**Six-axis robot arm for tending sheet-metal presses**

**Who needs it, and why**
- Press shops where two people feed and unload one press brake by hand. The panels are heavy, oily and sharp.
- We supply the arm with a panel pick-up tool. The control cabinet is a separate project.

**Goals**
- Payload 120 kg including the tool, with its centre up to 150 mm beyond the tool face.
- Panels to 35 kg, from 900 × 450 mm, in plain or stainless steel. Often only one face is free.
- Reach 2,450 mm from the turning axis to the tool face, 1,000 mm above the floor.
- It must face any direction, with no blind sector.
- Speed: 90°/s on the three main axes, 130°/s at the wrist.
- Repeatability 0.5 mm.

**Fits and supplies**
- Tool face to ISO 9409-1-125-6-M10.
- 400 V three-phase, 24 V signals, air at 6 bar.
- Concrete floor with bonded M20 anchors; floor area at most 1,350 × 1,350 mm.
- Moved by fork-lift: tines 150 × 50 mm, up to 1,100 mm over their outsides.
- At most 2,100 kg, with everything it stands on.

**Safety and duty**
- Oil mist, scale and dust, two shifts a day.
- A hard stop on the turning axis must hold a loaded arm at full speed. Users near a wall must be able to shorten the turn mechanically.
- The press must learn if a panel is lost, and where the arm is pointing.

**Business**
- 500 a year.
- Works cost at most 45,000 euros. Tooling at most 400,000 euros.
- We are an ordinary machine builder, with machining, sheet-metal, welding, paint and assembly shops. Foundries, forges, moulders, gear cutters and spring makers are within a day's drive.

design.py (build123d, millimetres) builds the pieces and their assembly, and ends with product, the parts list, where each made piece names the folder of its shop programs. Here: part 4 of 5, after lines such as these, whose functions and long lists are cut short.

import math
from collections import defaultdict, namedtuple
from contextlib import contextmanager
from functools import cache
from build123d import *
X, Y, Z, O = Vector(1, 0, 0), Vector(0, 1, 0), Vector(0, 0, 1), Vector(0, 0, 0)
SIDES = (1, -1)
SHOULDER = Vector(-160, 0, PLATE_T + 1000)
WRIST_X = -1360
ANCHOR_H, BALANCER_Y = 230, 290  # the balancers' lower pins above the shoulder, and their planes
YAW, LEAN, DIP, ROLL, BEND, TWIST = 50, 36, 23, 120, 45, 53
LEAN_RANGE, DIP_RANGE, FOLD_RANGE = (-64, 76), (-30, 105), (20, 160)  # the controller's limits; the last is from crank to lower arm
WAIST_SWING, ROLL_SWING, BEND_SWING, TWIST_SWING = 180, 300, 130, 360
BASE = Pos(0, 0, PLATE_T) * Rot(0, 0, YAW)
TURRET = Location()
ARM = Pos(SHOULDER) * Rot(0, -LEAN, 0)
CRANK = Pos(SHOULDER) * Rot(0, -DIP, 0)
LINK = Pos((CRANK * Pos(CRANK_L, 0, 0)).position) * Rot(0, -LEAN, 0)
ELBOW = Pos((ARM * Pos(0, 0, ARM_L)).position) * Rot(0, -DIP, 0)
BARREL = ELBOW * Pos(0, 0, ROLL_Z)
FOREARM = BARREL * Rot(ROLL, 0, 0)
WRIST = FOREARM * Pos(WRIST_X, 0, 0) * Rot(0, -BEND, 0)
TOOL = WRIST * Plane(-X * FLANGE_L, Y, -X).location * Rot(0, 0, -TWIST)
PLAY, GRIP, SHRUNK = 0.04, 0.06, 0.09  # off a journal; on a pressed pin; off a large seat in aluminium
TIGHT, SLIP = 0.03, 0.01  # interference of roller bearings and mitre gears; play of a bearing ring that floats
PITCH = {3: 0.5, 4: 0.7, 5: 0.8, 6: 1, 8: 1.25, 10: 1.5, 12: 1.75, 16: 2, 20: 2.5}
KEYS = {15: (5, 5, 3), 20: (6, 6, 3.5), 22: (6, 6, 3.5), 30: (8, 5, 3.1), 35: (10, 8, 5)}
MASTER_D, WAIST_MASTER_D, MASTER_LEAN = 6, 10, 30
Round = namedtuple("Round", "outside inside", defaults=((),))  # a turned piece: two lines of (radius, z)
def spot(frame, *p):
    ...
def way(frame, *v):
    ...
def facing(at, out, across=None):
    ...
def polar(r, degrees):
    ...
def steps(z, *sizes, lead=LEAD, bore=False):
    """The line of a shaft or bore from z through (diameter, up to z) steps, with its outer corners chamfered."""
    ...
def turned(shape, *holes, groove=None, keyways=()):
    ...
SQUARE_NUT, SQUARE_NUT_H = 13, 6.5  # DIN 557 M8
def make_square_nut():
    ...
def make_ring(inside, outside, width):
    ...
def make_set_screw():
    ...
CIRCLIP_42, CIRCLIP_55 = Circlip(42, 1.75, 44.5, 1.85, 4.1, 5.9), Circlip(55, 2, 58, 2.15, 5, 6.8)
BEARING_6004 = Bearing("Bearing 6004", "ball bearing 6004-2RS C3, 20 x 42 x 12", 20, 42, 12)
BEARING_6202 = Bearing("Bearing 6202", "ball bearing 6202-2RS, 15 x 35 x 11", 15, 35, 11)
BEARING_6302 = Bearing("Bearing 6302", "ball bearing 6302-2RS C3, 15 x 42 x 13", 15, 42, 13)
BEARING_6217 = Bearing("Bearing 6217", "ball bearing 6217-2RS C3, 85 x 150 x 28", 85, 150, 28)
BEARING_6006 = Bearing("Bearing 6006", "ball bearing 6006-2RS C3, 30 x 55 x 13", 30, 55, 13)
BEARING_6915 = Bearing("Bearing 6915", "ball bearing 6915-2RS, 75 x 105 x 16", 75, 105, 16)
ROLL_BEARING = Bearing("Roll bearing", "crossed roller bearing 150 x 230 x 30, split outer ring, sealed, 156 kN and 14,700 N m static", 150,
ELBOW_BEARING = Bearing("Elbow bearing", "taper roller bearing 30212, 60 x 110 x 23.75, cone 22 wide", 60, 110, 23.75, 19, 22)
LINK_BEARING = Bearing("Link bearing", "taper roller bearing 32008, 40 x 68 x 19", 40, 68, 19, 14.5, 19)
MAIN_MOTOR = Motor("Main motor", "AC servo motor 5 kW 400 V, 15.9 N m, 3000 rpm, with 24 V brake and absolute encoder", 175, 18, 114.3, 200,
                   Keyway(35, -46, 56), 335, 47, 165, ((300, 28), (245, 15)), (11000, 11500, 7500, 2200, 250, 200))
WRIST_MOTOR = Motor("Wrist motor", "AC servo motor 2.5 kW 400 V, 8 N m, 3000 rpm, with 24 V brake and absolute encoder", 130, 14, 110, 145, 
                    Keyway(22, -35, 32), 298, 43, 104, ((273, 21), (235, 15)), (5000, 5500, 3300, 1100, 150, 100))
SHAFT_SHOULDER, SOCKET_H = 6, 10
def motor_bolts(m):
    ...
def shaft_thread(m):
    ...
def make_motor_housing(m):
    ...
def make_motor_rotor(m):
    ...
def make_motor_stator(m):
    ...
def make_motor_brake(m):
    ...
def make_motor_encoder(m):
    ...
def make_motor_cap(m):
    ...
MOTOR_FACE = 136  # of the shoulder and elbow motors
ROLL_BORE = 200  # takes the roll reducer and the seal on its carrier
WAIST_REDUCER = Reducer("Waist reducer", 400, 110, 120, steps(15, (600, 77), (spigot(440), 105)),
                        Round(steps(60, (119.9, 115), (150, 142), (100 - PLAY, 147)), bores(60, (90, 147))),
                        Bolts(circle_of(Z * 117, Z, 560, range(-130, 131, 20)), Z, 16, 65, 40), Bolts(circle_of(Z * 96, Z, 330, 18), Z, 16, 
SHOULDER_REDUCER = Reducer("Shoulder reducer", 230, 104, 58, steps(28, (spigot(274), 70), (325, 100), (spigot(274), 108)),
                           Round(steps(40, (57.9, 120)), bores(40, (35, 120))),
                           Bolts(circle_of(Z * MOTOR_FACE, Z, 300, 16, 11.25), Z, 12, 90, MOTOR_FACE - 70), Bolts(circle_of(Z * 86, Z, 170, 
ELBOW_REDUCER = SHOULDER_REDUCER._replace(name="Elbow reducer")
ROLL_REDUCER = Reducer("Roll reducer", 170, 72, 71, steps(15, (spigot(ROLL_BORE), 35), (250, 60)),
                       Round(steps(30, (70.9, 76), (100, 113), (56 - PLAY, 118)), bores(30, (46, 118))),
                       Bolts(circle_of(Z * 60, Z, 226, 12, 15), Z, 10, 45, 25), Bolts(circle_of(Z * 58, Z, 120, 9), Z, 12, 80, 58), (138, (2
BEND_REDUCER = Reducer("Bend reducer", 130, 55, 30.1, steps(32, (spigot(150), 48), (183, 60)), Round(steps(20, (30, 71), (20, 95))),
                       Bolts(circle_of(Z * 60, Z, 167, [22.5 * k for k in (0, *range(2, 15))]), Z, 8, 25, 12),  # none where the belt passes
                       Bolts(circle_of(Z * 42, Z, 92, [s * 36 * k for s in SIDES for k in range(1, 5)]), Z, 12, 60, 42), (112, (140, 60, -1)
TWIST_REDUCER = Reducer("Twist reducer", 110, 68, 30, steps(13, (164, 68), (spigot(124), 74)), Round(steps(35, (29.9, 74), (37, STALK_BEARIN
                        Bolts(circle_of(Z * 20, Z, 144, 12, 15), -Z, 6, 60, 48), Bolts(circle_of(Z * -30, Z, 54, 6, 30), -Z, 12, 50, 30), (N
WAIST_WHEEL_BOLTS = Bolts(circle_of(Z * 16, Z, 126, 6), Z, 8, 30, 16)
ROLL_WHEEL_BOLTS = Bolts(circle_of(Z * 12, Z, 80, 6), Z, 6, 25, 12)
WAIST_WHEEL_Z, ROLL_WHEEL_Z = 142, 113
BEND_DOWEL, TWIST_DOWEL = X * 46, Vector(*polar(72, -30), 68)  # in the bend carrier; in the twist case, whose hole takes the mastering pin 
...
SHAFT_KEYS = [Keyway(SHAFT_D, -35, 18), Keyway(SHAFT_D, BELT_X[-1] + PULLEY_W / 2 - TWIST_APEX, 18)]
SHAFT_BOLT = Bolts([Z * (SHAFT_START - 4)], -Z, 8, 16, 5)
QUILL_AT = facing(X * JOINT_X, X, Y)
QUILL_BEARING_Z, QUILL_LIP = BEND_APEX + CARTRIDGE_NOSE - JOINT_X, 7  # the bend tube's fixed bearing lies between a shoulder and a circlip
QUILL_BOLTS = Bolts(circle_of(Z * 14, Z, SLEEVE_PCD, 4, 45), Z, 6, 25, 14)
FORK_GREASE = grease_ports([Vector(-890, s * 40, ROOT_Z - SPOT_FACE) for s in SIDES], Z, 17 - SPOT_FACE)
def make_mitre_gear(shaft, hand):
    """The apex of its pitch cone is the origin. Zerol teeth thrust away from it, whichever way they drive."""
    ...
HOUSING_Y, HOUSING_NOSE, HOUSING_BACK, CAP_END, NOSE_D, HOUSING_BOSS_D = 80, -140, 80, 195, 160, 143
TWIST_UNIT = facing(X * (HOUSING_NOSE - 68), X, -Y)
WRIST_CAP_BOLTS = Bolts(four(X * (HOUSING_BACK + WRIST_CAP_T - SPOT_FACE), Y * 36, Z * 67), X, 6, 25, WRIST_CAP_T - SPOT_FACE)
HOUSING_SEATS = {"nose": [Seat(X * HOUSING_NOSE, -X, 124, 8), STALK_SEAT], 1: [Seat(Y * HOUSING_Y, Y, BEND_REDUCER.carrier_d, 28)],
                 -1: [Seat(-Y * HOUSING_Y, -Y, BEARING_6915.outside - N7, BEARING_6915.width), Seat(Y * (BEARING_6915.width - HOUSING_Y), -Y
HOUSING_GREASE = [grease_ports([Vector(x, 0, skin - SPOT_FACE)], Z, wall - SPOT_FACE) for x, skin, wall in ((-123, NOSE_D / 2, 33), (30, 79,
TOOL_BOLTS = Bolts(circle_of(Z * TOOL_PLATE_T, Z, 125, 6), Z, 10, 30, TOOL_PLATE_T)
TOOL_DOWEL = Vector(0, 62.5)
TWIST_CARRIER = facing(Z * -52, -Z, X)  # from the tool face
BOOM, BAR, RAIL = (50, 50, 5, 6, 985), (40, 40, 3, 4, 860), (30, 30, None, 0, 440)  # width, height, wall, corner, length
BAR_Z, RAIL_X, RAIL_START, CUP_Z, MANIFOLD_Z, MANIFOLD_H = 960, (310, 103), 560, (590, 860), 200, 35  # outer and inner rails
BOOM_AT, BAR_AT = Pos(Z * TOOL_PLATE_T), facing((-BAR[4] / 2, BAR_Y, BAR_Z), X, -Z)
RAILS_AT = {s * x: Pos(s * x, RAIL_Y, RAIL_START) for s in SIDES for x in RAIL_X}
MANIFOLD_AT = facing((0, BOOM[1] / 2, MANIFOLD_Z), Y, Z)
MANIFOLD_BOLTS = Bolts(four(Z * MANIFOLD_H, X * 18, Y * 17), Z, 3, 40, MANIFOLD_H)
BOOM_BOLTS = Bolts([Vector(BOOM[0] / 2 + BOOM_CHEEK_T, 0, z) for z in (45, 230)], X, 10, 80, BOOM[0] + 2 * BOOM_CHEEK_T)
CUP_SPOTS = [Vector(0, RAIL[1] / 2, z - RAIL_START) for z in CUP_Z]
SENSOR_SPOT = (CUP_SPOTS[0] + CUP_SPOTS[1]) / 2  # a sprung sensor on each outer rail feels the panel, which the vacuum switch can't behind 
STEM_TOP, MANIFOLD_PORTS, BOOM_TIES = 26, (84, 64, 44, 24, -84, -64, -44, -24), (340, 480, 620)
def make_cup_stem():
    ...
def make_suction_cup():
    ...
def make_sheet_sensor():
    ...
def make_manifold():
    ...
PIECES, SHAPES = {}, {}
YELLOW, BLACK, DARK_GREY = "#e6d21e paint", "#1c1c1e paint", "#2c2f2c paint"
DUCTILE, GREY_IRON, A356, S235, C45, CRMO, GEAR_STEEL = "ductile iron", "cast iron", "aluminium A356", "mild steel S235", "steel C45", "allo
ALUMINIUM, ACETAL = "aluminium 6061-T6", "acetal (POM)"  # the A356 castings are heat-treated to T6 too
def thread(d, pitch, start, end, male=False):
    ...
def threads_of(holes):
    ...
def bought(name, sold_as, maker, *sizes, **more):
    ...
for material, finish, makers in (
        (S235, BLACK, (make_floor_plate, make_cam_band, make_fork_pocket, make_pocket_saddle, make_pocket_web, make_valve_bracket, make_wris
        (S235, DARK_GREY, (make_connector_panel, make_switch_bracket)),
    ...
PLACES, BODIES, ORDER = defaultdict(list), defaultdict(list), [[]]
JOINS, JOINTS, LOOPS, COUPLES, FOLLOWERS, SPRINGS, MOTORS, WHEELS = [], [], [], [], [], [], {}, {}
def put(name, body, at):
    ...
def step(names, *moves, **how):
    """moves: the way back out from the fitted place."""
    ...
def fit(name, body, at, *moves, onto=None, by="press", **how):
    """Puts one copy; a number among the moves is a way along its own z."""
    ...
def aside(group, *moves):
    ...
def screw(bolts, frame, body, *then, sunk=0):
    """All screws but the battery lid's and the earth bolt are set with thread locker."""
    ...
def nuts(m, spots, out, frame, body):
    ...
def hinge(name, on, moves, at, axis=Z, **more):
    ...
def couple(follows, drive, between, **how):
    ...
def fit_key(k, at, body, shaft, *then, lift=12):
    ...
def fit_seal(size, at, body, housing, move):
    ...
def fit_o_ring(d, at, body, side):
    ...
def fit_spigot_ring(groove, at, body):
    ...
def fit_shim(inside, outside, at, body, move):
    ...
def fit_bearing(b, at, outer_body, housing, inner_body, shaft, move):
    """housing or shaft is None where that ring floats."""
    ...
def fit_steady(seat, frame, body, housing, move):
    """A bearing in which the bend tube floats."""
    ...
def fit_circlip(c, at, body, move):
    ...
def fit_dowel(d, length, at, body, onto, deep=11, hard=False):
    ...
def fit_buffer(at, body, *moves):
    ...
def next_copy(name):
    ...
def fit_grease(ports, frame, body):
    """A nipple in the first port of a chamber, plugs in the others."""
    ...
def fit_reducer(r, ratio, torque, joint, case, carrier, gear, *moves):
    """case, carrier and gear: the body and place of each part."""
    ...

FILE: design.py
def fit_motor(m, axis, at, body, *moves, turn=0, pinion=None, pulley=None):
    rotor, shaft = f"{axis} rotor", at * Rot(0, 0, turn)
    kinds = (("housing", make_motor_housing, BLACK), ("stator", make_motor_stator, "copper"), ("rotor", make_motor_rotor, "steel"),
             ("brake", make_motor_brake, "zinc steel"), ("encoder", make_motor_encoder, "green plastic"), ("cap", make_motor_cap, "#c4202c plastic"))
    with aside(f"{axis} motor", *moves):
        parts = step([put(bought(f"{m.name} {part}", m.bought, maker, m, finish=finish, grams=grams, material="PBT-GF30" if "plastic" in finish else "steel",
                                 threads=threads_of(shaft_thread(m)) if part == "rotor" else []), *((rotor, shaft) if part == "rotor" else (body, at)))
                      for (part, maker, finish), grams in zip(kinds, m.grams)])
        fit_key(m.key, shaft, rotor, parts[2])
        if pulley:
            fit_pulley(m.shaft, shaft * pulley, rotor, flanged=False)
        else:
            fit_o_ring(m.pilot + 5, at, body, -1)
        if pinion:
            end = -SHAFT_SHOULDER - pinion[1].outside[-1][1]
            fit(pinion[0], rotor, shaft * Pos(0, 0, end), -100)
            fit("End washer", rotor, shaft * facing(Z * end, -Z), 30)
            screw(END_BOLT, shaft * facing(Z * end, -Z), rotor)
    screw(motor_bolts(m), at, body)
    hinge(rotor, body, rotor, at)
    MOTORS[axis] = (m, at, parts[0], parts[1], parts[2])


def fit_pulley(shaft, at, body, *then, flanged=True):
    kind = "Flanged" if flanged else "Plain"
    name = bought(f"{kind} pulley bore {shaft}", f"{kind.lower()} timing pulley HTD 5M, {PULLEY_TEETH} teeth, {BELT_W} mm belt, bore {shaft}, keyway {KEYS[shaft][0]} wide", make_pulley, shaft, flanged,
                  material="steel", finish="blackened steel", threads=threads_of(pulley_thread(shaft)))
    WHEELS[body, "pulley"] = fit(name, body, at, way(BARREL, X * -70) if shaft == WRIST_MOTOR.shaft else 70)
    set_screw = bought("Set screw M5x8", "ISO4026 M5x8", make_set_screw)
    fit(set_screw, body, at * facing((-shaft / 2 - 8, 0, pulley_thread(shaft).spots[0].Z), -X), PULLEY_R + 5 - shaft / 2, *then)


def fit_mitre(shaft, at, body, onto, hand=1, move=-110):
    side = "right" if hand > 0 else "left"
    sold_as = f"zerol mitre gear, {side} hand, hardened with ground teeth, for 25 m/s, module {MITRE_MODULE}, {MITRE_TEETH} teeth, bore {shaft}, keyway {KEYS[shaft][0]} wide"
    sold_as += f", hub stepped to {MITRE_STEP_D}" * (shaft == TUBE_D)
    WHEELS[body, "mitre"] = fit(bought(f"Mitre gear {side} bore {shaft}", sold_as, make_mitre_gear, shaft, hand, material=GEAR_STEEL, finish="steel"), body, at, move, onto=onto)


def fit_belt(centres, at, body, follows, drive):
    teeth = math.ceil(2 * centres / BELT_PITCH) + PULLEY_TEETH  # a long belt's roller takes up the rest
    length = teeth * BELT_PITCH
    name = bought(f"Belt {length}", f"timing belt round-tooth 5 mm, high-power grade for 560 N, {BELT_W} wide, endless, {length} long, {teeth} teeth", make_belt, centres,
                  material="rubber", finish="black rubber")
    belt = fit(name, body, at * Pos(0, 0, (PULLEY_W - BELT_W) / 2), in_place="wound")  # endless: hooked over the flanged pulley and slid onto the plain one
    return follows, drive, belt


def fit_idler(at, drive, belt):
    body, sold_as = drive.split()[0] + " idler", f"belt tension roller {IDLER_D} x {PULLEY_W} on two sealed ball bearings, stud M6"
    with aside(body, way(at, Y * 6), way(at, Z * 60)):
        fit("Idler plate", "forearm", at)
        stud = bought("Idler stud", sold_as, make_idler_stud, material="steel", finish="zinc steel", threads=[thread(6, 1, Z * IDLER_T, O, True)])
        roller = bought("Idler roller", sold_as, make_ring, 10 + PLAY, IDLER_D, PULLEY_W, material="steel", finish="steel")
        parts = step([put(stud, "forearm", at), put(roller, body, at * Pos(Z * IDLER_Z))], way(at, Z * 30))
    screw(IDLER_BOLTS, at, "forearm")
    hinge(body, "forearm", body, at * Pos(Z * (IDLER_Z + PULLEY_W / 2)))
    couple(body, drive, [parts[1], WHEELS[drive, "pulley"]], belt=belt, crossed=True)  # it runs on the back of an open belt


def build_base():
    floor = Rot(0, 0, YAW)
    fit("Floor plate", "base", floor)
    stud = bought("Anchor stud", "ROD M20x80", turned, Round(steps(-80, (20, 0))), hosted=True)  # bonded into the concrete floor, and drawn only above it
    step([put(stud, "base", floor * Pos(p.X, p.Y, 80)) for p in ANCHORS.spots], Z * 100)
    washer = bought("Washer M20", "ISO7089 M20", make_ring, 21, 37, 3)
    step([put(washer, "base", floor * Pos(p)) for p in ANCHORS.spots], Z * 100)
    nuts(20, [p + Z * 3 for p in ANCHORS.spots], Z, floor, "base")
    fit("Base", "base", BASE, 300)
    screw(BASE_BOLTS, BASE, "base")
    with aside("cable pipe", Z * 100):
        fit("Cable pipe", "base", BASE * WAIST_UNIT)
        fit_spigot_ring(PIPE_GROOVE, BASE * WAIST_UNIT, "base")
    screw(PIPE_BOLTS, BASE * WAIST_UNIT, "base")
    fit("Stop slider", "stop slider", BASE * Pos(STOP_AT), way(BASE, Y * (STOP_LIP + STOP_END) / 2), 100)  # greased
    for s in SIDES:
        fit("Crush tube", "base", BASE * facing(STOP_AT + Y * s * STOP_END, -Y * s), Z * 100)
        screw(CRUSH_BOLTS[s], BASE, "base")


def build_turret():
    gear = WAIST_CASE * WAIST_MESH
    fit_reducer(WAIST_REDUCER, 59, 4900, "waist", ("turret", WAIST_CASE), ("base", BASE * WAIST_UNIT), ("waist gear", gear), Z * 300)
    screw(WAIST_REDUCER.carrier_bolts, BASE * WAIST_UNIT, "base")
    fit("Waist wheel", "waist gear", gear * Pos(Z * WAIST_WHEEL_Z), 150)
    screw(WAIST_WHEEL_BOLTS, gear * Pos(Z * WAIST_WHEEL_Z), "waist gear")
    with aside("turret", Z * 300):
        turret = fit("Turret", "turret", TURRET)
        fit_seal((PIPE_D, 105, 12), facing(Z * (DECK_Z + 12), -Z), "turret", turret, 200)
        with aside("stop dog", Z * -50):
            dog = fit("Stop dog", "turret", STOP_DOG_AT)
            for p in DOG_DOWELS.spots:
                fit_dowel(DOG_DOWELS.d, 30, STOP_DOG_AT * Pos(p), "turret", dog, DOG_DOWELS.depth, hard=True)
        screw(STOP_DOG_BOLTS, STOP_DOG_AT, "turret")
        FOLLOWERS.append({"joint": "stop slider", "between": ["Stop slider-1", dog], "pushed": True})
        fit("Cam band", "turret", BAND, 80, way(BAND, *polar(700, BAND_ARC / 2)))  # in from the side above the rim, open end first, then down
        for bolts in BAND_BOLTS:
            screw(bolts, BAND, "turret")
    ring = WAIST_REDUCER.case_bolts
    under_column = [p for p in ring.spots if p.X < SHOULDER.X]
    screw(ring._replace(spots=under_column), WAIST_CASE, "turret", -X * 300, sunk=ring.m)
    screw(ring._replace(spots=[p for p in ring.spots if p not in under_column]), WAIST_CASE, "turret")
    hinge("waist", "base", "turret", WAIST_CASE * Pos(Z * 60), range=[YAW - WAIST_SWING, YAW + WAIST_SWING])
    JOINTS.append({"name": "stop slider", "type": "slide", "on": "base", "moves": "stop slider", "at": spot(BASE, STOP_AT), "axis": way(BASE, Y), "range": [-STOP_TRAVEL, STOP_TRAVEL]})
    hinge("waist gear", "turret", "waist gear", gear * Pos(Z * 90))  # its bearings lie in the reducer's carrier, on the same axis
    fit_motor(MAIN_MOTOR, "waist", WAIST_MOTOR, "turret", Z * 1000, turn=180, pinion=("Waist pinion", WAIST_PINION))
    couple("waist rotor", "waist gear", ["Waist pinion-1", "Waist wheel-1"], ratio=-WAIST_TEETH[1] / WAIST_TEETH[0])
    fit_grease([*TURRET_GREASE, WAIST_OUTLET._replace(spots=[spot(WAIST_CASE, p) for p in WAIST_OUTLET.spots])], TURRET, "turret")
    fit("Stop block", "turret", STOP_BLOCK_AT, X * 100)
    screw(STOP_BLOCK_BOLTS, STOP_BLOCK_AT, "turret")
    for at in (LEDGE, REAR_STOP, CRANK_STOP):
        fit_buffer(at, "turret", 60)
    grommet = bought("Grommet", "rubber grommet for a 40 hole in a 16 wall", make_grommet, material="rubber NBR", finish="black rubber")
    for s in SIDES:
        fit(grommet, "turret", facing(GROMMET_SPOT + Y * s * COLUMN_Y, Y * s), 80, onto=turret, by="snap")
    bracket = BASE * SWITCH_BRACKET
    fit("Switch bracket", "base", bracket, way(BASE, X * 200))
    screw(SWITCH_BOLTS, bracket, "base")
    switch = bought("Zone switch", "inductive proximity switch M18x1, range 8 mm, 24 V 10 mA, M12 socket", make_zone_switch, material="brass", finish="nickel", grams=90, threads=[thread(18, 1, O, Z * -SWITCH_NOSE, True)])
    fit(switch, "base", bracket * Pos(SWITCH_HOLE.spots[0]), 150)


def build_shoulder():
    with aside("arm and crank", way(ARM, Z * 600)):
        fit("Lower arm", "lower arm", ARM)
        fit_buffer(ARM * FOLD_STOP, "lower arm", 150)
        with aside("crank", -Y * 200):
            hub = CRANK * facing(O, Y)
            crank = fit("Crank", "crank", CRANK)
            pin = fit("Hub pin", "crank", hub, 80, onto=crank)
            fit_bearing(BEARING_6217, hub * Pos(Z * HUB_Y), "lower arm", None, "crank", pin, 60)
    for s, r, ratio, axis, body, frame in ((1, SHOULDER_REDUCER, 165, "shoulder", "lower arm", ARM), (-1, ELBOW_REDUCER, 180, "elbow", "crank", CRANK)):
        at = Pos(SHOULDER) * SIDE_UNITS[s]
        fit_reducer(r, ratio, 3100, axis, ("turret", at), (body, frame * SIDE_UNITS[s]), (f"{axis} rotor", at), Y * s * 250)
        screw(r.carrier_bolts, frame * SIDE_UNITS[s], body)
        fit("Motor plate", "turret", at, 120)
        screw(r.case_bolts, at, "turret")
        fit_grease([PLATE_GREASE], at, "turret")
        fit_motor(MAIN_MOTOR, axis, at * Pos(Z * MOTOR_FACE), "turret", Y * s * 200)
    hinge("shoulder", "turret", "lower arm", Pos(SHOULDER + Y * 150), -Y, range=[a - LEAN for a in LEAN_RANGE], after={"elbow": sum(LEAN_RANGE) / 2 - DIP})
    hinge("elbow", "turret", "crank", Pos(SHOULDER - Y * 150), -Y, range=[a - DIP for a in DIP_RANGE], after={"shoulder": sum(DIP_RANGE) / 2 - LEAN})


def build_elbow():
    body, housing = "elbow housing", "Elbow housing-1"
    with aside(body, way(ARM, Z * 400)):
        fit("Elbow housing", body, ELBOW)
        for s in SIDES:
            fit_bearing(ELBOW_BEARING, ELBOW * facing(Y * s * CUP_Y, Y * s), body, housing, "lower arm", None, 80)
            fit_seal((70, 110, 12), ELBOW * facing(Y * s * ELBOW_Y, -Y * s), body, housing, -60)
    for s, side in zip(SIDES, ("right", "left")):
        with aside(f"{side} trunnion", Y * s * 200):
            fit("Trunnion", "lower arm", ARM * TRUNNIONS[s])
            fit("Trunnion shim", "lower arm", ARM * TRUNNIONS[s], -150)
        screw(TRUNNION_BOLTS, ARM * TRUNNIONS[s], "lower arm")
    hinge("elbow pivot", "lower arm", body, ELBOW, -Y)
    unit, back = BARREL * ROLL_UNIT, way(BARREL, X)
    fit_reducer(ROLL_REDUCER, 35, 980, "roll", (body, unit), ("forearm", FOREARM * ROLL_UNIT), ("roll gear", unit), back * 800)
    screw(ROLL_REDUCER.case_bolts, unit, body)
    fit_seal((ROLL_REDUCER.carrier_d, ROLL_BORE, 12), unit * Pos(Z * 2), body, housing, -150)
    fit_bearing(ROLL_BEARING, BARREL * facing(X * ROLL_BEARING_X, X), body, None, "forearm", None, -150)
    fit("Bearing clamp", body, BARREL * CLAMP_AT, 100)
    screw(CLAMP_BOLTS, BARREL * CLAMP_AT, body)
    fit_grease([ROLL_GREASE], ELBOW, body)
    with aside("forearm", back * -300):
        forearm = fit("Forearm", "forearm", FOREARM)
        fit_steady(FOREARM_SEATS[0], FOREARM, "forearm", forearm, 150)
        with aside("centre pipe", back * 50):
            fit("Centre pipe", "forearm", FOREARM * facing(O, X), onto=forearm)
            fit_spigot_ring(CENTRE_PIPE_GROOVE, FOREARM * facing(O, X), "forearm")
    screw(ROLL_REDUCER.carrier_bolts, FOREARM * ROLL_UNIT, "forearm")
    fit("Roll wheel", "roll gear", unit * Pos(Z * ROLL_WHEEL_Z), 700)
    screw(ROLL_WHEEL_BOLTS, unit * Pos(Z * ROLL_WHEEL_Z), "roll gear")
    hinge("roll", body, "forearm", BARREL * Pos(X * (ROLL_FACE + ROLL_BEARING_X) / 2), X, range=[-ROLL_SWING - ROLL, ROLL_SWING - ROLL])
    hinge("roll gear", body, "roll gear", unit * Pos(Z * 50))  # its bearings lie in the reducer's carrier, on the same axis
    for p in GEAR_CASE_DOWELS:
        fit_dowel(8, 20, BARREL * facing(p, X), body, housing)
    with aside("gear case", back * 62, way(BARREL, Z * 90), back * 25, way(BARREL, Z * 400)):
        case = fit("Gear case", body, BARREL)
        fit_grease(CASE_GREASE, BARREL, body)
        fit_motor(WRIST_MOTOR, "roll", BARREL * ROLL_MOTOR, body, back * 200, turn=180 / ROLL_TEETH[0], pinion=("Roll pinion", ROLL_PINION))
        for p in WRIST_PLATE_DOWELS:
            fit_dowel(8, 20, BARREL * WRIST_PLATE * Pos(p), body, case)
    screw(GEAR_CASE_BOLTS, BARREL, body)  # on flange sealant
    fit_seal(PIPE_SEAL, BARREL * facing(PIPE_SEAL_SEAT.at - X * (PIPE_SEAL_SEAT.depth - PIPE_SEAL[2]), -X), body, case, -600)
    couple("roll rotor", "roll gear", ["Roll pinion-1", "Roll wheel-1"], ratio=-ROLL_TEETH[1] / ROLL_TEETH[0])
    with aside("link rod", way(CRANK, X * 400)):
        rod = fit("Link rod", "link rod", LINK)
        for seat in LINK_SEATS[1] + LINK_SEATS[-1]:
            fit_bearing(LINK_BEARING, LINK * facing(seat.at - seat.out * seat.depth, seat.out), "link rod", rod, body if seat.at.Z else "crank", None, 60)
            fit_seal((SEAL_LAND_D, LINK_BEARING.outside, 10), LINK * facing(seat.at - seat.out * 10, seat.out), "link rod", rod, 60)  # lip outward, to let old grease by
        for port in LINK_GREASE:
            fit_grease([port], LINK, "link rod")
    for frame, carrier in ((CRANK, "crank"), (ELBOW, body)):
        fit("Link pin", carrier, frame * CAPS[-1], 260)
        screw(CAP_BOLTS, frame * CAPS[-1], carrier)
        with aside(f"{carrier} cap", Y * 100):
            fit("Bearing cap", carrier, frame * CAPS[1])
            fit_shim(28, LINK_BEARING.d, frame * CAPS[1] * Pos(Z * (LINK_PIN_END - CLEVIS_FACE)), carrier, -80)
        screw(PIN_BOLT, frame * CAPS[1], carrier)
    hinge("rod pivot", "crank", "link rod", LINK, -Y)
    LOOPS.append({"between": ["link rod", body], "at": spot(ELBOW, LINK_PIN_AT), "axis": Y})


def build_cartridge(body, seat, shaft):
    """A cross shaft with its mitre gear and pulley, on two bearings in a flanged sleeve."""
    with aside(body, way(seat, Z * 200)):
        sleeve, spindle = fit("Cartridge", "forearm", seat), next_copy("Cross shaft")
        fit("Sleeve shim", "forearm", seat * Pos(Z * CARTRIDGE_SEAT), -100)
        fit_spigot_ring(CARTRIDGE_GROOVE, seat, "forearm")
        fit_seal(CROSS_SEAL, seat * facing(Z * CROSS_SEAL_Z, -Z), "forearm", sleeve, 50)
        with aside(f"{body} spindle", way(seat, Z * 120)):
            fit("Cross shaft", body, shaft)
            fit_bearing(BEARING_6004, seat * Pos(Z * FIXED_6004), "forearm", None, body, spindle, 70)
        fit_circlip(CIRCLIP_42, seat * Pos(Z * CARTRIDGE_END), "forearm", 60)
        fit_bearing(BEARING_6004, seat * Pos(Z * CARTRIDGE_NOSE), "forearm", None, body, spindle, -50)  # by its inner ring, with the shaft's far end on the press table
        fit_key(CROSS_KEYS[0], shaft, body, spindle)
        fit_mitre(20, shaft, body, spindle, -1)
        fit("Pulley spacer", body, shaft, 60)
        fit_key(CROSS_KEYS[1], shaft, body, spindle)
        fit_pulley(20, shaft * Pos(Z * PULLEY_Y), body, flanged=body != "twist axle")
    screw(CARTRIDGE_BOLTS, seat, "forearm")

def build_wrist():
    back, half_pitch, belts = way(FOREARM, X), Rot(0, 0, 180 / MITRE_TEETH), []
    tube, shaft = FOREARM * facing(X * BEND_APEX, X, Y), FOREARM * facing(X * TWIST_APEX, X, -Y)
    bend_unit, twist_unit, axle = FOREARM * Pos(X * WRIST_X) * BEND_UNIT, WRIST * TWIST_UNIT, WRIST * facing(O, -Y, -X) * half_pitch
    with aside("wrist", back * -1100):
        fit_dowel(10, 24, FOREARM * facing(JOINT_DOWEL, X), "forearm", fit("Wrist fork", "forearm", FOREARM))
        nose = FOREARM * NOSE_AT
        with aside("nose sleeve", back * -60):
            sleeve = fit("Nose sleeve", "forearm", nose)
            fit("Sleeve shim", "forearm", nose * Rot(0, 0, 45), -50)
            fit_spigot_ring(SLEEVE_GROOVE, nose, "forearm")
            fit_bearing(BEARING_6302, shaft * Pos(Z * SHAFT_START), "forearm", sleeve, "twist shaft", "Twist shaft-1", -40)
        with aside("twist shaft", back * 350):
            inner = fit("Twist shaft", "twist shaft", shaft)
            fit_key(SHAFT_KEYS[0], shaft, "twist shaft", inner)
            fit_mitre(SHAFT_D, shaft * facing(O, -Z, X), "twist shaft", inner, move=70)  # its back is toward the fixed bearing
            fit("Gear spacer", "twist shaft", shaft, -110)
        washer = bought("Thick washer M8", "hardened washer DIN 6340, 8.4 x 23 x 4", make_ring, 8.4, 23, 4, material="steel", finish="zinc steel")
        fit(washer, "twist shaft", shaft * Pos(SHAFT_BOLT.spots[0]), -40)
        screw(SHAFT_BOLT, shaft, "twist shaft")
        fit("Nose lid", "forearm", nose * Pos(Z * NOSE_FLANGE), 40)
        screw(NOSE_BOLTS, nose, "forearm")
        with aside("bend tube", back * 1250):  # a flush filler in the shaft's rear keyway spares the lips that it passes
            outer = fit("Bend tube", "bend tube", tube)
            needles = bought("Needle bearing", "drawn-cup needle bearing HK 1520-2RS, 15 x 21 x 20, sealed and greased for life", make_ring, SHAFT_D + PLAY, NEEDLE_D + TIGHT, NEEDLE_L,
                             material="bearing steel 100Cr6", finish="ground steel")
            for at, out, depth, _ in NEEDLE_SEATS:
                fit(needles, "bend tube", tube * facing(at - out * depth, out), depth + 20, onto=outer)
            ring = bought("Tube seal", "sealing ring G 15 x 21 x 3, nbr", make_ring, SHAFT_D - 0.2, NEEDLE_D + 0.2, 3, material="rubber NBR", finish="black rubber")
            fit(ring, "bend tube", tube * Pos(Z * (MITRE_FACE + NEEDLE_SEATS[0][2] - NEEDLE_L - 3)), -100, onto=outer)
            with aside("quill", back * -200):
                quill = fit("Quill", "forearm", FOREARM * QUILL_AT)
                fit("Sleeve shim", "forearm", FOREARM * QUILL_AT * Rot(0, 0, 45), -150)
                fit_spigot_ring(SLEEVE_GROOVE, FOREARM * QUILL_AT, "forearm")
                fit_bearing(BEARING_6006, tube * Pos(Z * CARTRIDGE_NOSE), "forearm", quill, "bend tube", outer, -40)
                fit_circlip(CIRCLIP_55, FOREARM * QUILL_AT * facing(Z * QUILL_BEARING_Z, -Z), "forearm", 60)
            fit_seal((TUBE_D, 47, 7), FOREARM * QUILL_AT * facing(Z * 14, -Z), "forearm", quill, -1050)  # over a fitting sleeve on the keyway
            fit_key(TUBE_KEYS[0], tube, "bend tube", outer, back * -30, lift=5)  # its end goes in under the quill's lip
            fit_mitre(TUBE_D, tube, "bend tube", outer)
        screw(QUILL_BOLTS, FOREARM * QUILL_AT, "forearm")
        with aside("wrist housing", back * -400):
            housing = fit("Wrist housing", "wrist", WRIST)
            land = HOUSING_SEATS[-1][1]
            fit_dowel(10, 24, WRIST * BEND_UNIT * Pos(BEND_DOWEL), "wrist", housing)
            fit_dowel(MASTER_D, 20, twist_unit * facing(TWIST_DOWEL, -Z), "wrist", housing)
            fit_seal((BEARING_6915.d, land.d, 10), WRIST * facing(land.at + Y * (land.depth - 10), Y), "wrist", housing, -60)
            fit_bearing(BEARING_6915, WRIST * facing(-Y * HOUSING_Y, Y), "wrist", housing, "forearm", "Cartridge-3", -50)
            fit_reducer(TWIST_REDUCER, 81, 412, "twist", ("wrist", twist_unit), ("flange", TOOL * TWIST_CARRIER), ("twist input", twist_unit), way(WRIST, X * -200))
            screw(TWIST_REDUCER.case_bolts, twist_unit, "wrist")
            fit("Tool flange", "flange", TOOL, 50)
            screw(TWIST_REDUCER.carrier_bolts, TOOL * TWIST_CARRIER, "flange")
            fit("Wrist cap", "wrist", WRIST, way(WRIST, X * 50))
            screw(WRIST_CAP_BOLTS, WRIST, "wrist")  # on flange sealant
            fit_grease(HOUSING_GREASE, WRIST, "wrist")
        parts = fit_reducer(BEND_REDUCER, 121, 600, "bend", ("forearm", bend_unit), ("wrist", WRIST * BEND_UNIT), ("bend input", bend_unit), way(FOREARM, Y * 150))
        screw(BEND_REDUCER.carrier_bolts, WRIST * BEND_UNIT, "wrist")  # 55 kN each, which holds 3,000 N m; the thread locker seals them
        with aside("input cover", way(FOREARM, Y * 80)):
            fit_seal((30, 47, 7), bend_unit * facing(Z * INPUT_COVER.outside[-1][1], -Z), "forearm", fit("Input cover", "forearm", bend_unit), -30)
            fit_grease([INPUT_COVER_GREASE], bend_unit, "forearm")
        screw(INPUT_COVER_BOLTS, bend_unit, "forearm")
        fit_key(BEND_INPUT_KEY, bend_unit, "bend input", parts[2])
        fit_pulley(20, bend_unit * Pos(Z * (PULLEY_Y - BEND_UNIT.position.Y)), "bend input", flanged=False)
        for body, seat in CARTRIDGES.items():
            build_cartridge(body, FOREARM * seat, axle if body == "twist axle" else FOREARM * seat * half_pitch)
        for s, centres, follows, drive, cover in ((1, BEND_CENTRES, "bend cross shaft", "bend input", "Bend cover"), (-1, TWIST_CENTRES, "twist cross shaft", "twist axle", "Twist cover")):
            belts.append(fit_belt(centres, FOREARM * facing((WRIST_X, s * PULLEY_Y, 0), Y * s, X), "forearm", follows, drive))
            fit_idler(FOREARM * IDLERS[s], *belts[-1][1:])
            fit(cover, "forearm", FOREARM, way(FOREARM, Y * s * 50))
            screw(COVER_BOLTS[s], FOREARM, "forearm")
        screw(SPARE_BOLTS, FOREARM, "forearm")
        fit_grease([FORK_GREASE], FOREARM, "forearm")
    washer = bought("Washer M10", "ISO7089 M10", make_ring, 10.5, 20, WASHER_T)  # 300 HV
    for k in range(4):
        pair = JOINT_BOLTS.spots[k::4]
        outward = way(FOREARM, 0, pair[0].Y, pair[1].Z)
        step([put(washer, "forearm", FOREARM * facing(p, -X)) for p in pair], back * 20, outward)
        screw(JOINT_BOLTS._replace(spots=pair), FOREARM, "forearm", outward)
    fit_steady(STEADY_SEAT, BARREL, "elbow housing", "Gear case-1", 600)
    fit_circlip(CIRCLIP_55, BARREL * facing(X * STEADY_CLIP_X, X), "elbow housing", 600)
    for s, body, at, key, d, copy in ((1, "bend tube", tube, TUBE_KEYS[1], TUBE_D, outer), (-1, "twist shaft", shaft, SHAFT_KEYS[1], SHAFT_D, inner)):
        fit_key(key, at, body, copy, back * 500)
        fit_pulley(d, at * Pos(Z * (key.z - PULLEY_W / 2)), body, back * 500)
        toward = BELT_MOTORS[s].position - X * BELT_MOTORS[s].position.X
        belts.append(fit_belt(MOTOR_CENTRES, BARREL * facing(X * BELT_X[s], X, toward), "elbow housing", body.split()[0] + " rotor", body))
    fit_bearing(BEARING_6202, shaft * Pos(Z * (SHAFT_L - WRIST_PLATE_T)), "elbow housing", None, "twist shaft", inner, 500)
    mount, face = BARREL * WRIST_PLATE, BELT_CASE_X + WRIST_PLATE_T
    with aside("belt motors", back * 550):  # they go on slid inward, with the belts slack
        fit("Wrist motor plate", "elbow housing", mount)
        nut = bought("Square nut M8", "square nut DIN 557 M8", make_square_nut, material="steel", finish="zinc steel", threads=[thread(8, PITCH[8], Z * SQUARE_NUT_H, O)])
        step([put(nut, "elbow housing", mount * Pos(p + Z * (NUT_POCKET[3] - SQUARE_NUT_H))) for p in NUT_SPOTS], back * -30)
        fit_motor(WRIST_MOTOR, "bend", BARREL * BELT_MOTORS[1], "elbow housing", back * 100, pulley=Pos(Z * (BELT_X[1] - face)))
        fit_motor(WRIST_MOTOR, "twist", BARREL * BELT_MOTORS[-1], "elbow housing", back * 100, pulley=facing(Z * (BELT_X[-1] + PULLEY_W - face), -Z, X))
    screw(WRIST_PLATE_BOLTS, mount, "elbow housing")
    fit("Belt lid", "elbow housing", BARREL * BELT_LID_AT, 120)
    screw(BELT_LID_BOLTS, BARREL * BELT_LID_AT, "elbow housing")
    hinge("bend", "forearm", "wrist", WRIST, -Y, range=[-BEND_SWING - BEND, BEND_SWING - BEND])
    hinge("twist", "wrist", "flange", TOOL * Pos(Z * -80), range=[TWIST - TWIST_SWING, TWIST + TWIST_SWING])
    middle = Pos(Z * (CARTRIDGE_NOSE + 6))
    for body, on, at in (("bend input", "forearm", bend_unit * middle), ("bend tube", "forearm", tube * middle), ("twist input", "wrist", twist_unit * middle), ("twist axle", "wrist", axle * middle),
                         ("twist shaft", "forearm", shaft * middle.inverse()), *[(b, "forearm", FOREARM * CARTRIDGES[b] * middle) for b in ("bend cross shaft", "twist cross shaft")]):
        hinge(body, on, body, at)
    # the twist axle runs in the fork on the bend axis, and its angle is counted from the wrist housing
    # the controller offsets the bend by 1/121 of the roll, and the twist by 1/81 of roll and bend; each train is given for its own axis
    for follows, drive in (("twist axle", "twist input"), ("bend cross shaft", "bend input"), ("twist cross shaft", "twist axle"), ("bend tube", "bend cross shaft"),
                           ("twist shaft", "twist cross shaft"), ("bend rotor", "bend tube"), ("twist rotor", "twist shaft")):
        belt = [b for f, _, b in belts if f == follows]
        kind = "pulley" if belt else "mitre"
        couple(follows, drive, [WHEELS[follows, kind], WHEELS[drive, kind]], **({"belt": belt[0]} if belt else {"ratio": -1 if follows == "bend tube" else 1}))


def build_balancer(s, side):
    can, rod = f"{side} can", f"{side} piston"
    at = facing(ELBOW.position + Y * s * BALANCER_Y, (ANCHOR - ELBOW.position).normalized(), Y)
    pin = facing(ANCHOR + Y * s * (LUG_Y + 6), Y * s)
    fit("Balancer pin", "turret", pin, 80, onto="Turret-1")
    bush = bought("Bush", "self-lubricating bronze bush with graphite plugs, 25 x 32 x 25", make_bush, material="bronze", finish="bronze")
    piston, eyes = at * Pos(Z * (PISTON_FACE + STROKE_OUT)), [at * facing((-EYE_T / 2, 0, z), X, Z) for z in (0, BALANCER_L)]
    lock = bought("Spring pin 4x24", "spring pin ISO 8752, 4 x 24", make_ring, 2.4, 4 + GRIP, 24, material="spring steel", finish="blackened steel")
    locks = [piston * facing((-12, 0, z), X) for z in ROD_PINS]
    with aside(f"{side} balancer", Y * s * 200):
        tube = fit("Balancer tube", can, at)
        head = fit("Balancer head", can, at, -50, onto=tube, by="weld")  # MAG welds
        lug = fit("Balancer lug", can, eyes[0], way(at, Z * -50), onto=head, by="weld")
        fit(bush, can, eyes[0], 120, onto=lug)
        with aside(rod, way(at, Z * 520)):
            disc = fit("Piston", rod, piston)
            fit("Piston rod", rod, piston, 50)
            fit(lock, rod, locks[0], 120, onto=disc)
            fit("Spring guide", rod, piston, 600, onto=disc)  # the inner spring stands on its rim too
        for name in ("Outer spring", "Inner spring"):
            SPRINGS.append({"copy": fit(name, can, piston, 600), "from": [rod, piston.position], "to": [can, spot(piston, Z * SPRING_L)]})
        with aside(f"{side} cover", way(at, Z * 150)):  # screwed home under a press
            cover = fit("Balancer cover", can, at)
            fit(bush, can, at * Pos(Z * COVER_START), -50, onto=cover)
        eye = fit("Rod eye", rod, eyes[1], way(at, Z * 50))
        fit(bush, rod, eyes[1], 120, onto=eye)
        fit(lock, rod, locks[1], 120, onto=eye)
    for body, end in (("lower arm", ARM * TRUNNIONS[s] * Pos(Z * TRUNNION.outside[-1][1])), ("turret", pin * Pos(Z * BALANCER_PIN.outside[-1][1]))):
        fit("End washer", body, end, 120)
        screw(END_BOLT, end, body)
    hinge(f"{side} can pivot", "lower arm", can, at, X)
    JOINTS.append({"name": f"{side} stroke", "type": "slide", "on": can, "moves": rod, "at": spot(at, Z * (COVER_START + EYE_T / 2)), "axis": way(at, Z),
                   "range": [-STROKE_OUT, STROKE - STROKE_OUT]})  # set by the shoulder's range
    LOOPS.append({"between": [rod, "turret"], "at": ANCHOR + Y * s * BALANCER_Y, "axis": Y})


def build_pocket(s, side):
    at = POCKETS[s]
    with aside(f"{side} pocket", Y * s * 500):
        saddle = fit("Pocket saddle", "turret", at)
        webs = [fit("Pocket web", "turret", at * facing((k * WEB_X + WEB_T / 2, POCKET_Y, 0), -X, Z), Y * s * 100, onto=saddle, by="weld") for k in SIDES]  # MAG fillets
        tube = fit("Fork pocket", "turret", at * facing((-s * (POCKET_SHIFT + POCKET_L / 2), POCKET_Y, POCKET_OUT + POCKET_W / 2), X * s, -Z * s), Y * s * 100)
        JOINS.extend([tube, web, "weld"] for web in webs)
    screw(POCKET_BOLTS, at, "turret", Y * s * 300)


def build_tool():
    up = way(TOOL, Y)
    fit_dowel(10, 24, TOOL * Pos(TOOL_DOWEL), "flange", "Tool flange-1")
    with aside("boom socket", way(TOOL, Z * 100)):
        disc = fit("Tool plate", "flange", TOOL)
        for s in SIDES:
            fit("Boom cheek", "flange", TOOL * BOOM_AT * facing(X * s * BOOM[0] / 2, X * s, Z), way(TOOL, Z * 50), onto=disc, by="weld")  # MAG, welded through, on a mandrel
    screw(TOOL_BOLTS, TOOL, "flange")
    with aside("boom", way(TOOL, Z * 300)):
        boom = fit("Boom", "flange", TOOL * BOOM_AT)
        bar = fit("Cross bar", "flange", TOOL * BAR_AT, up * -100, onto=boom, by="weld")  # TIG fillets all round
        for at in RAILS_AT.values():
            fit("Cup rail", "flange", TOOL * at, up * -100, onto=bar, by="weld")
    screw(BOOM_BOLTS, TOOL * BOOM_AT, "flange")
    nuts(10, BOOM_BOLTS.tapped().spots, -X, TOOL * BOOM_AT, "flange")
    fit(bought("Manifold", "vacuum manifold, 1 inlet, 8 push-in outlets, each with a flow valve that shuts if its cup lifts", make_manifold, material=ALUMINIUM, finish="black paint"), "flange", TOOL * MANIFOLD_AT, 100)
    screw(MANIFOLD_BOLTS, TOOL * MANIFOLD_AT, "flange")
    sold_as = "bellows suction cup 125 with a friction tread for oily sheet, on a hollow stem M12"
    stem = bought("Cup stem", sold_as, make_cup_stem, material=ALUMINIUM, finish="aluminium", threads=[thread(12, 1.75, Z * STEM_TOP, Z * -10, True)])
    cup = bought("Suction cup", sold_as, make_suction_cup, material="rubber NBR", finish="#8c2020 plastic")
    sold_as = "inductive sheet sensor 24 V 10 mA, in a spring holder of 24 mm stroke with stem M12 and M12 socket"
    sensor = bought("Sheet sensor", sold_as, make_sheet_sensor, material="brass", finish="nickel", grams=130, threads=[thread(12, 1.75, Z * STEM_TOP, Z * -10, True)])
    for x, at in RAILS_AT.items():
        rail, sensed = TOOL * at, [SENSOR_SPOT] if abs(x) == RAIL_X[0] else []
        for p in CUP_SPOTS:
            step([put(name, "flange", rail * facing(p, Y)) for name in (stem, cup)], up * -100)
        for p in sensed:
            fit(sensor, "flange", rail * facing(p, Y), -100)
        nuts(12, [*CUP_SPOTS, *sensed], Y, rail, "flange")
    bracket, body = ELBOW * VALVE_BRACKET, "elbow housing"
    fit("Valve bracket", body, bracket, 100)
    screw(VALVE_BRACKET_BOLTS, bracket, body)
    fit(bought("Valve unit", "vacuum ejector of 200 l/min with solenoid valves 24 V 2 W, vacuum switch and two sensor sockets", make_valve_unit, material=ALUMINIUM, finish="#a9b4b0 paint", grams=2200), body, bracket, 150)
    screw(VALVE_BOLTS, bracket, body)
    clip = bought("Conduit clip", "P-clip 34 mm, band 15 wide, rubber-lined steel, M6", make_conduit_clip, material="steel", finish="blackened steel", grams=30)
    for on, at in ((body, bracket * VALVE_CLIP), *[("forearm", FOREARM * at) for at in (FOREARM_CLIP, *FORK_CLIPS)]):
        fit(clip, on, at, 30)
        screw(CLIP_BOLT._replace(length=8) if on == body else CLIP_BOLT, at, on)


def close_up():
    """The two openings through which the harness is drawn in and tied."""
    panel = BASE * PANEL
    with aside("connector panel", way(panel, Z * 200)):
        fit("Connector panel", "base", panel)
        socket = bought("Panel socket", "heavy-duty bulkhead socket, size 24B, 46 contacts and earth, 16 A 500 V", make_panel_socket, material="aluminium A380", finish="grey paint")
        for p in SOCKET_SPOTS:
            fit(socket, "base", panel * Pos(p + Z * PANEL_T), 50)
            screw(SOCKET_BOLTS, panel * Pos(p + Z * PANEL_T), "base")
        for name, sold_as, way_d, p in (("Air inlet", "bulkhead push-in fitting for 10 mm hose, M16x1", 7, AIR_SPOT), ("Cable gland", "brass cable gland M16x1", 5.5, GLAND_SPOT)):
            fit(bought(name, sold_as, make_bulkhead, way_d, material="brass", finish="nickel", threads=[thread(16, 1, O, Z * -14, True)]), "base", panel * Pos(p + Z * PANEL_T), 50)
        screw(EARTH_BOLT, panel, "base")
        for depth in (0, 6.2):  # the ring terminal lies between them
            nuts(6, [EARTH_BOLT.tapped().spots[0] - Z * depth], -Z, panel, "base")
    screw(PANEL_BOLTS, panel, "base")
    with aside("batteries", -Y * 150):
        fit("Battery plate", "turret", BATTERY_PLATE)
        pack = "encoder battery pack 6 V: case with lid and 4 alkaline D cells"
        cell = bought("Battery cell", pack, make_ring, 0, CELL_D, CELL_L, material="steel", finish="copper", grams=140)
        step([put(bought("Battery case", pack, make_battery_case, material="ABS", finish="black plastic", grams=180, threads=threads_of(LID_BOLTS.tapped())), "turret", BATTERY_PLATE),
              *[put(cell, "turret", BATTERY_PLATE * Pos(p)) for p in CELL_SPOTS],
              put(bought("Battery lid", pack, make_battery_lid, material="ABS", finish="black plastic", grams=45), "turret", BATTERY_PLATE)], -Y * 100)
        screw(CASE_BOLTS, BATTERY_PLATE, "turret")
        screw(LID_BOLTS, BATTERY_PLATE, "turret")
        standoff = bought("Standoff", "hexagon standoff M3 x 10, female both ends", make_standoff, material="brass", finish="nickel", threads=[thread(3, 0.5, O, Z * -STANDOFF_L)])
        step([put(standoff, "turret", BATTERY_PLATE * Pos(p.X, p.Y)) for p in STANDOFF_BOLTS.spots], Y * 80)
        screw(STANDOFF_BOLTS, BATTERY_PLATE, "turret")
        fit("Battery board", "turret", BATTERY_PLATE * BOARD, 80)
        screw(BOARD_BOLTS, BATTERY_PLATE * BOARD, "turret")
    screw(BATTERY_PLATE_BOLTS, BATTERY_PLATE, "turret")


def copies(name):
    maker, sizes = SHAPES[name]
    shape = maker(*sizes)
    return [at * shape for at in PLACES[name]]


def dowel_holes(mouths, into):
    return [{"at": p + into * 5, "size": "H7", "position": DOWEL_POSITION} for p in mouths]


def drive(axis, rated, peak, speed, **more):
    return {"joint": axis, "by": list(MOTORS[axis][3:]), "rated": rated, "peak": peak, "speed": speed, "brake": True, **more}


# ================================================================ wiring
# Supply rails, from the controller's cabinet to the base's panel:
#   400 V three-phase from six servo amplifiers, 10.5 A for each main motor and 5.5 A for each wrist motor: power socket, then fine-stranded
#     600 V single wires, which lie loose in sleeves so that they bear the waist's twist
#   24 V brake outputs, 1 A and 0.7 A, dropped together with the amplifiers by the stop circuit: two more wires to each motor's plug
#   5 V, 0.2 A, and a serial pair for each encoder, which reports the winding's temperature too: signal socket, one screened cable an encoder,
#     its screen on a pin of its own at both ends
#   24 V, 0.3 A for the valves, the vacuum switch, the sheet sensors and the zone switch: signal socket, one cable to the valve unit and one to the switch;
#     from the valve unit, a cable to each sheet sensor. The press is released only while both sensors and the vacuum switch report the panel
#   protective earth: a wire to each motor's frame, and a lead from the power socket to the panel's bolt
#   6 V, 2 mA from the cells in the turret, by the battery board, for the encoders' turn counters: a pair joins each encoder's cable in a sealed splice
#   air at 6 bar for the ejector
AXES = ("waist", "shoulder", "elbow", "roll", "bend", "twist")
PHASES = (("U", "brown"), ("V", "black"), ("PE", "green-yellow"), ("BRAKE+", "red"), ("BRAKE-", "blue"), ("W", "grey"))  # the 6-pole power insert: 1, 2, earth, 4, 5, 6
SERIAL = (("5V", "red", 0.2), ("0V", "black", 0.2), ("SD+", "white", 0.02), ("SD-", "green", 0.02))
VALVE_CORES = (("24V", "brown", 0.3), ("SUCK", "white", 0.1), ("COM", "blue", 0.3), ("VACUUM", "black", 0.01), ("BLOW", "grey", 0.1), ("SHEET 1", "pink", 0.01), ("SHEET 2", "violet", 0.01))
SWITCH_CORES = (("ZONE 24V", 1, "brown"), ("ZONE COM", 3, "blue"), ("ZONE", 4, "black"))
ANGLED_PLUGS = {"waist": (Z, Z), "roll": (way(ELBOW, -X),) * 2,  # the ways that power and encoder leads leave
                **{axis: (way(ELBOW, -0.8, -0.6 * s, 0), way(ELBOW, -X)) for s, axis in zip(SIDES, ("bend", "twist"))}}


def end(on, by, frame, at, out, **more):
    return {"on": on, "by": by, "at": spot(frame, at), "out": way(frame, out), **more}


def hold(frame, at, along, **how):
    return {"at": spot(frame, at), "along": way(frame, along), **how}


def led(frame, *points):
    return [spot(frame, p) for p in points]


def covered(cover, *via):
    return {"via": list(via), "cover": cover}

def main_harness():
    panel, valve = BASE * PANEL, ELBOW * VALVE_BRACKET
    ends = {name: end("Connector panel-1", "heavy-duty 46", panel, p - Z * 15, -Z, drawn=f"Panel socket-{k}", amps=16, fitted_in_place=True, keyed="coding pins")
            for k, (name, p) in enumerate(zip(("power", "signal"), SOCKET_SPOTS), 1)}
    ends |= {"air": end("Air inlet-1", "fitting", panel, AIR_SPOT - Z * 11, -Z), "ejector": end("Valve unit-1", "fitting", valve, VALVE_INLET, -Y),
             "valves": end("Valve unit-1", "M12 8", valve, VALVE_SOCKET, -Y), "battery": {"board": "Battery board-1", "ref": "J2"},
             "splice": hold(TURRET, SPLICE_TIE - Z * 60, -Z, by="splice", body="turret"),
             "zone": end("Zone switch-1", "M12 4", BASE * SWITCH_BRACKET, SWITCH_HOLE.spots[0] + Z * 15, Z, exit=way(BASE * SWITCH_BRACKET, -Y), fitted_in_place=True)}
    cables = [{"kind": "black PU hose 10x7", "d": 10, "from": "air", "to": "ejector"},
              {"kind": "7x0.25 robot cable", "d": 5.9, "from": "signal", "to": "valves", "cores": [[net, str(24 + k), str(k), colour, amps] for k, (net, colour, amps) in enumerate(VALVE_CORES, 1)]},
              {"kind": "3x0.34 cable", "d": 5, "from": "signal", "to": "zone", "cores": [[net, str(40 + pin), str(pin), colour, 0.01] for net, pin, colour in SWITCH_CORES]}]
    wires = []
    for n, axis in enumerate(AXES):
        m, at, housing = MOTORS[axis][:3]
        plug, mm2, amps, brake = ("M23 6", 2.5, 10.5, 1) if m is MAIN_MOTOR else ("M17 6", 1, 5.5, 0.7)
        for name, by, (z, _), turned_to in zip(("motor", "encoder"), (plug, "M12 8"), m.sockets, ANGLED_PLUGS.get(axis, (None, None))):
            ends[f"{axis} {name}"] = end(housing, by, at, (m.frame / 2 + SOCKET_H, 0, z), X, keyed="the length of its branch", **({"exit": turned_to} if turned_to else {}))
        for k, (net, colour) in enumerate(PHASES, 1):
            size, load = (0.5, brake) if "BRAKE" in net else (mm2, amps * (net != "PE"))
            wires.append([f"J{n + 1} {net}", f"power.{6 * n + k}", f"{axis} motor.{k}", f"{size} mm2 PTFE flex {colour}", load])
        serial = [(f"J{n + 1} {net}", k, colour, load) for k, (net, colour, load) in enumerate(SERIAL, 1)]
        backup, screen = [("VBAT", 5, "pink", 0.001), ("GND", 6, "grey", 0.001)], (f"J{n + 1} SCREEN", 8, "clear", 0)
        wires += [[net, f"battery.{n + pin}", f"splice.{8 * n + k}", f"0.25 mm2 flex {colour}", load] for pin, (net, k, colour, load) in zip((1, 7), backup)]
        cables += [{"kind": "4x0.25 screened robot cable", "d": 5.2, "from": "signal", "to": "splice",
                    "cores": [[net, str(4 * n + k if load else 35 + n), str(8 * n + k), colour, load] for net, k, colour, load in (*serial, screen)]},
                   {"kind": "6x0.25 screened robot cable", "d": 6.1, "from": "splice", "to": f"{axis} encoder",
                    "cores": [[net, str(8 * n + k), str(k), colour, load] for net, k, colour, load in (*serial, *backup, screen)]}]
    holds = {"gland": hold(panel, GLAND_SPOT + Z * 10, Z, by="Cable gland-1"), "base": hold(BASE, BASE_TIE, -X, tie="Base-1"), "turret": hold(TURRET, TURRET_TIE, Z, tie="Turret-1"),
             "arm foot": hold(ARM, ARM_TIES[0], Z, tie="Lower arm-1"), "arm head": hold(ARM, ARM_TIES[1], Z, tie="Lower arm-1"), "lever": hold(ELBOW, ELBOW_TIE, X, tie="Elbow housing-1"),
             "splice tie": hold(TURRET, SPLICE_TIE, -Z, tie="Turret-1"), "valve fork": hold(ELBOW, (75, 172, 370), (-0.6, -0.2, 0.77))}
    runs = [covered("ties", "power", 275, "base"), covered("ties", "signal", 275, "base"), ["air", 265, "base"],
            ["signal", 135, *led(BASE, (372, -70, 66)), "gland", 305, *led(BASE, (485, -50, 55), (470, -10, 110)), "zone"],
            covered("sleeve", "base", 990, *led(BASE, (85, 0, 54), (5, 0, 125), (-10, 0, 200), (0, 0, 390)), "turret"),
            covered("braid", "turret", 870, SHOULDER + Vector(110, -17, 0), "arm foot", 290, "arm head", 545, *led(ARM, (-80, 0, 800)), *led(ELBOW, (20, 0, -30)), "lever"),
            covered("ties", "turret", 155, "splice tie", 61, "splice", 365, Vector(-230, -155, 590), Vector(-235, -165, 740), "battery"),
            covered("sleeve", "turret", 300, Vector(-90, 20, 795), "waist motor"), ["turret", 310, Vector(-110, -10, 765), "waist encoder"],
            covered("sleeve", "lever", 275, *led(ELBOW, (325, 25, -50)), "roll motor"), ["lever", 235, *led(ELBOW, (260, 0, -50)), "roll encoder"],
            covered("sleeve", "lever", 820, *led(ELBOW, (300, 60, -45), (385, 70, 30), (392, 88, 110), (340, 155, 175), (220, 170, 250)), "valve fork"),
            ["valve fork", 180, "ejector"], ["valve fork", 200, "valves"]]
    for s, side, wrist in ((1, "shoulder", "bend"), (-1, "elbow", "twist")):
        holds |= {f"{side} tie": hold(TURRET, BRANCH_TIES[s], -Z, tie="Turret-1"), f"{side} fork": hold(TURRET, (-95, s * 390, 770), (-0.6, s * 0.8, 0))}
        runs += [covered("sleeve", "turret", 220 + s * 20, f"{side} tie", 485, Vector(-115, s * 150, 640), Vector(-45, s * 155, 705), GROMMET_SPOT + Y * s * 195, GROMMET_SPOT + Y * s * 240, f"{side} fork"),
                 covered("sleeve", f"{side} fork", 205, f"{side} motor"), [f"{side} fork", 175, f"{side} encoder"],
                 covered("sleeve", "lever", 450, *led(ELBOW, (330, s * 45, -35), (415, s * 70, 10), (435, s * 70, 70)), f"{wrist} motor"),
                 ["lever", 405, *led(ELBOW, (235, s * 55, -25), (300, s * 82, 20), (365, s * 86, 80)), f"{wrist} encoder"]]
    return {"name": "Arm", "after": "Valve unit-1", "ends": ends, "holds": holds, "runs": runs, "wires": wires, "cables": cables}


def earth_lead():
    panel = BASE * PANEL
    return {"name": "Earth lead", "after": "Nut M6-1",
            "ends": {"socket": end("Panel socket-1", "screw", panel, SOCKET_SPOTS[0] + Vector(-45, -17.5, -12), -Y),
                     "bolt": end("Nut M6-1", "ring M6", panel, EARTH_BOLT.tapped().spots[0] - Z * 5.2, -X, row=way(panel, -Z))},
            "runs": [["socket", 100, "bolt"]], "wires": [["PE", "socket.1", "bolt.1", "2.5 mm2 green-yellow"]]}


def battery_lead():
    return {"name": "Battery lead", "after": "Battery board-1",
            "ends": {"cells": end("Battery case-1", "lead", BATTERY_PLATE, (-22, CASE_Y + 38.5, -45), Y), "board": {"board": "Battery board-1", "ref": "J1"}},
            "runs": [["cells", 55, "board"]], "wires": [["CELLS", "cells.1", "board.1", "AWG24 red", 0.002], ["GND", "cells.2", "board.2", "AWG24 black", 0.002]]}


def vacuum_hoses():
    valve, manifold = ELBOW * VALVE_BRACKET, TOOL * MANIFOLD_AT
    clips = [valve * VALVE_CLIP, *[FOREARM * at for at in (FOREARM_CLIP, *FORK_CLIPS)]]
    loop = led(ELBOW, (-347, -170, 322), (-389, -170, 97), (-415, -170, -127), (-454, -170, -253), (-535, -170, -305), (-575, -170, -204), (-575, -150, -31))
    ends = {"ejector": end("Valve unit-1", "fitting", valve, VALVE_OUTLET, X), "tool": end("Manifold-1", "fitting", manifold, Z * 55, Z)}
    holds = {f"clip {k}": hold(at, CLIP_AT, Y, by=f"Conduit clip-{k}") for k, at in enumerate(clips, 1)}
    holds |= {f"boom {k}": hold(TOOL, (0, BOOM[1] / 2 + 4, z), Z, tie="Boom-1") for k, z in enumerate(BOOM_TIES, 1)} | {"tool fork": hold(manifold, Z * 85, -Z)}
    runs = [["ejector", 135, "clip 1"], covered("conduit 25", "clip 1", 1450, *loop, "clip 2"),
            covered("conduit 25", "clip 2", 520, "clip 3", 565, *led(FOREARM, (-975, 140, 110), (-950, 185, 0), (-940, 140, -110)), "clip 4"),
            covered("spiral", "clip 4", 1560, *led(FOREARM, (-1250, -150, -400)), "tool fork"),
            ["tool fork", 30, "tool"], ["tool fork", 175, "boom 1", 143, "boom 2", 143, "boom 3"]]
    cables = [{"kind": "grey PU hose 10x8", "d": 10, "from": "ejector", "to": "tool"}]
    for k, (s, socket) in enumerate(zip(SIDES, SENSOR_SOCKETS), 1):
        ends |= {f"input {k}": end("Valve unit-1", "M12 4", valve, socket, X, keyed="a numbered sleeve"),
                 f"sensor {k}": end(f"Sheet sensor-{k}", "M12 4", TOOL * RAILS_AT[s * RAIL_X[0]], SENSOR_SPOT + Y * STEM_TOP, Y, exit=way(TOOL, -X * s), keyed="a numbered sleeve", fitted_in_place=True)}
        runs += [[f"input {k}", 130 + 15 * k, "clip 1"], ["boom 3", 380, f"sensor {k}"]]
        cables.append({"kind": "3x0.25 robot cable", "d": 4.3, "from": f"input {k}", "to": f"sensor {k}",
                       "cores": [[net, pin, pin, colour, 0.01] for net, pin, colour in (("24V", "1", "brown"), ("COM", "3", "blue"), (f"SHEET {k}", "4", "black"))]})
    hoses = [{"name": "Dress pack", "ends": ends, "holds": holds, "runs": runs, "cables": cables}]
    cups = [(x, p) for x in RAILS_AT for p in CUP_SPOTS]
    for k, ((x, p), port) in enumerate(zip(cups, MANIFOLD_PORTS), 1):
        hoses.append({"name": f"Cup hose {k}", "ends": {"manifold": end("Manifold-1", "fitting", manifold, (40, port, 20), X), "cup": end(f"Cup stem-{k}", "fitting", TOOL * RAILS_AT[x], p + Y * STEM_TOP, Y)},
                      "runs": [["manifold", (475 if abs(x) == RAIL_X[0] else 425) + p.Z, "cup"]], "cables": [{"kind": "black PU hose 8x6", "d": 8, "from": "manifold", "to": "cup"}]})
    return hoses


if __name__ == "__main__":
    build_base()
    build_turret()
    build_shoulder()
    build_elbow()
    build_wrist()
    for sign, word in ((1, "right"), (-1, "left")):
        build_pocket(sign, word)
        build_balancer(sign, word)
    build_tool()
    close_up()
    assembly = Compound(children=[
        *copies("Floor plate"),  # Floor plate
        *copies("Anchor stud"),  # Anchor stud
        *copies("Washer M20"),  # Washer M20
        *copies("Nut M20"),  # Nut M20
        *copies("Base"),  # Base
        *copies("Screw M20x60"),  # Screw M20x60
        *copies("Cable pipe"),  # Cable pipe
        *copies("O ring 80"),  # O ring 80
        *copies("Screw M6x20"),  # Screw M6x20
        *copies("Stop slider"),  # Stop slider
        *copies("Crush tube"),  # Crush tube
        *copies("Screw M8x35"),  # Screw M8x35
        *copies("Waist reducer case"),  # Waist reducer case
        *copies("Waist reducer carrier"),  # Waist reducer carrier
        *copies("Waist reducer input"),  # Waist reducer input
        *copies("O ring 370"),  # O ring 370
        *copies("O ring 470"),  # O ring 470
        *copies("Screw M16x120"),  # Screw M16x120
        *copies("Waist wheel"),  # Waist wheel
        *copies("Screw M8x30"),  # Screw M8x30
        *copies("Turret"),  # Turret
        *copies("Lip seal 85x105"),  # Lip seal 85x105
        *copies("Stop dog"),  # Stop dog
        *copies("Dowel 12x30"),  # Dowel 12x30
        *copies("Screw M12x35"),  # Screw M12x35
        *copies("Cam band"),  # Cam band
        *copies("Screw M4x12"),  # Screw M4x12
        *copies("Screw M16x65"),  # Screw M16x65
        *copies("Main motor housing"),  # Main motor housing
        *copies("Main motor stator"),  # Main motor stator
        *copies("Main motor rotor"),  # Main motor rotor
        *copies("Main motor brake"),  # Main motor brake
        *copies("Main motor encoder"),  # Main motor encoder
        *copies("Main motor cap"),  # Main motor cap
        *copies("Key 10x8x56"),  # Key 10x8x56
        *copies("O ring 119"),  # O ring 119
        *copies("Waist pinion"),  # Waist pinion
        *copies("End washer"),  # End washer
        *copies("Screw M8x20"),  # Screw M8x20
        *copies("Screw M12x30"),  # Screw M12x30
        *copies("Grease nipple"),  # Grease nipple
        *copies("Vent plug"),  # Vent plug
        *copies("Stop block"),  # Stop block
        *copies("Screw M16x80"),  # Screw M16x80
        *copies("Stop buffer"),  # Stop buffer
        *copies("Grommet"),  # Grommet
        *copies("Switch bracket"),  # Switch bracket
        *copies("Screw M6x16"),  # Screw M6x16
        *copies("Zone switch"),  # Zone switch
        *copies("Lower arm"),  # Lower arm
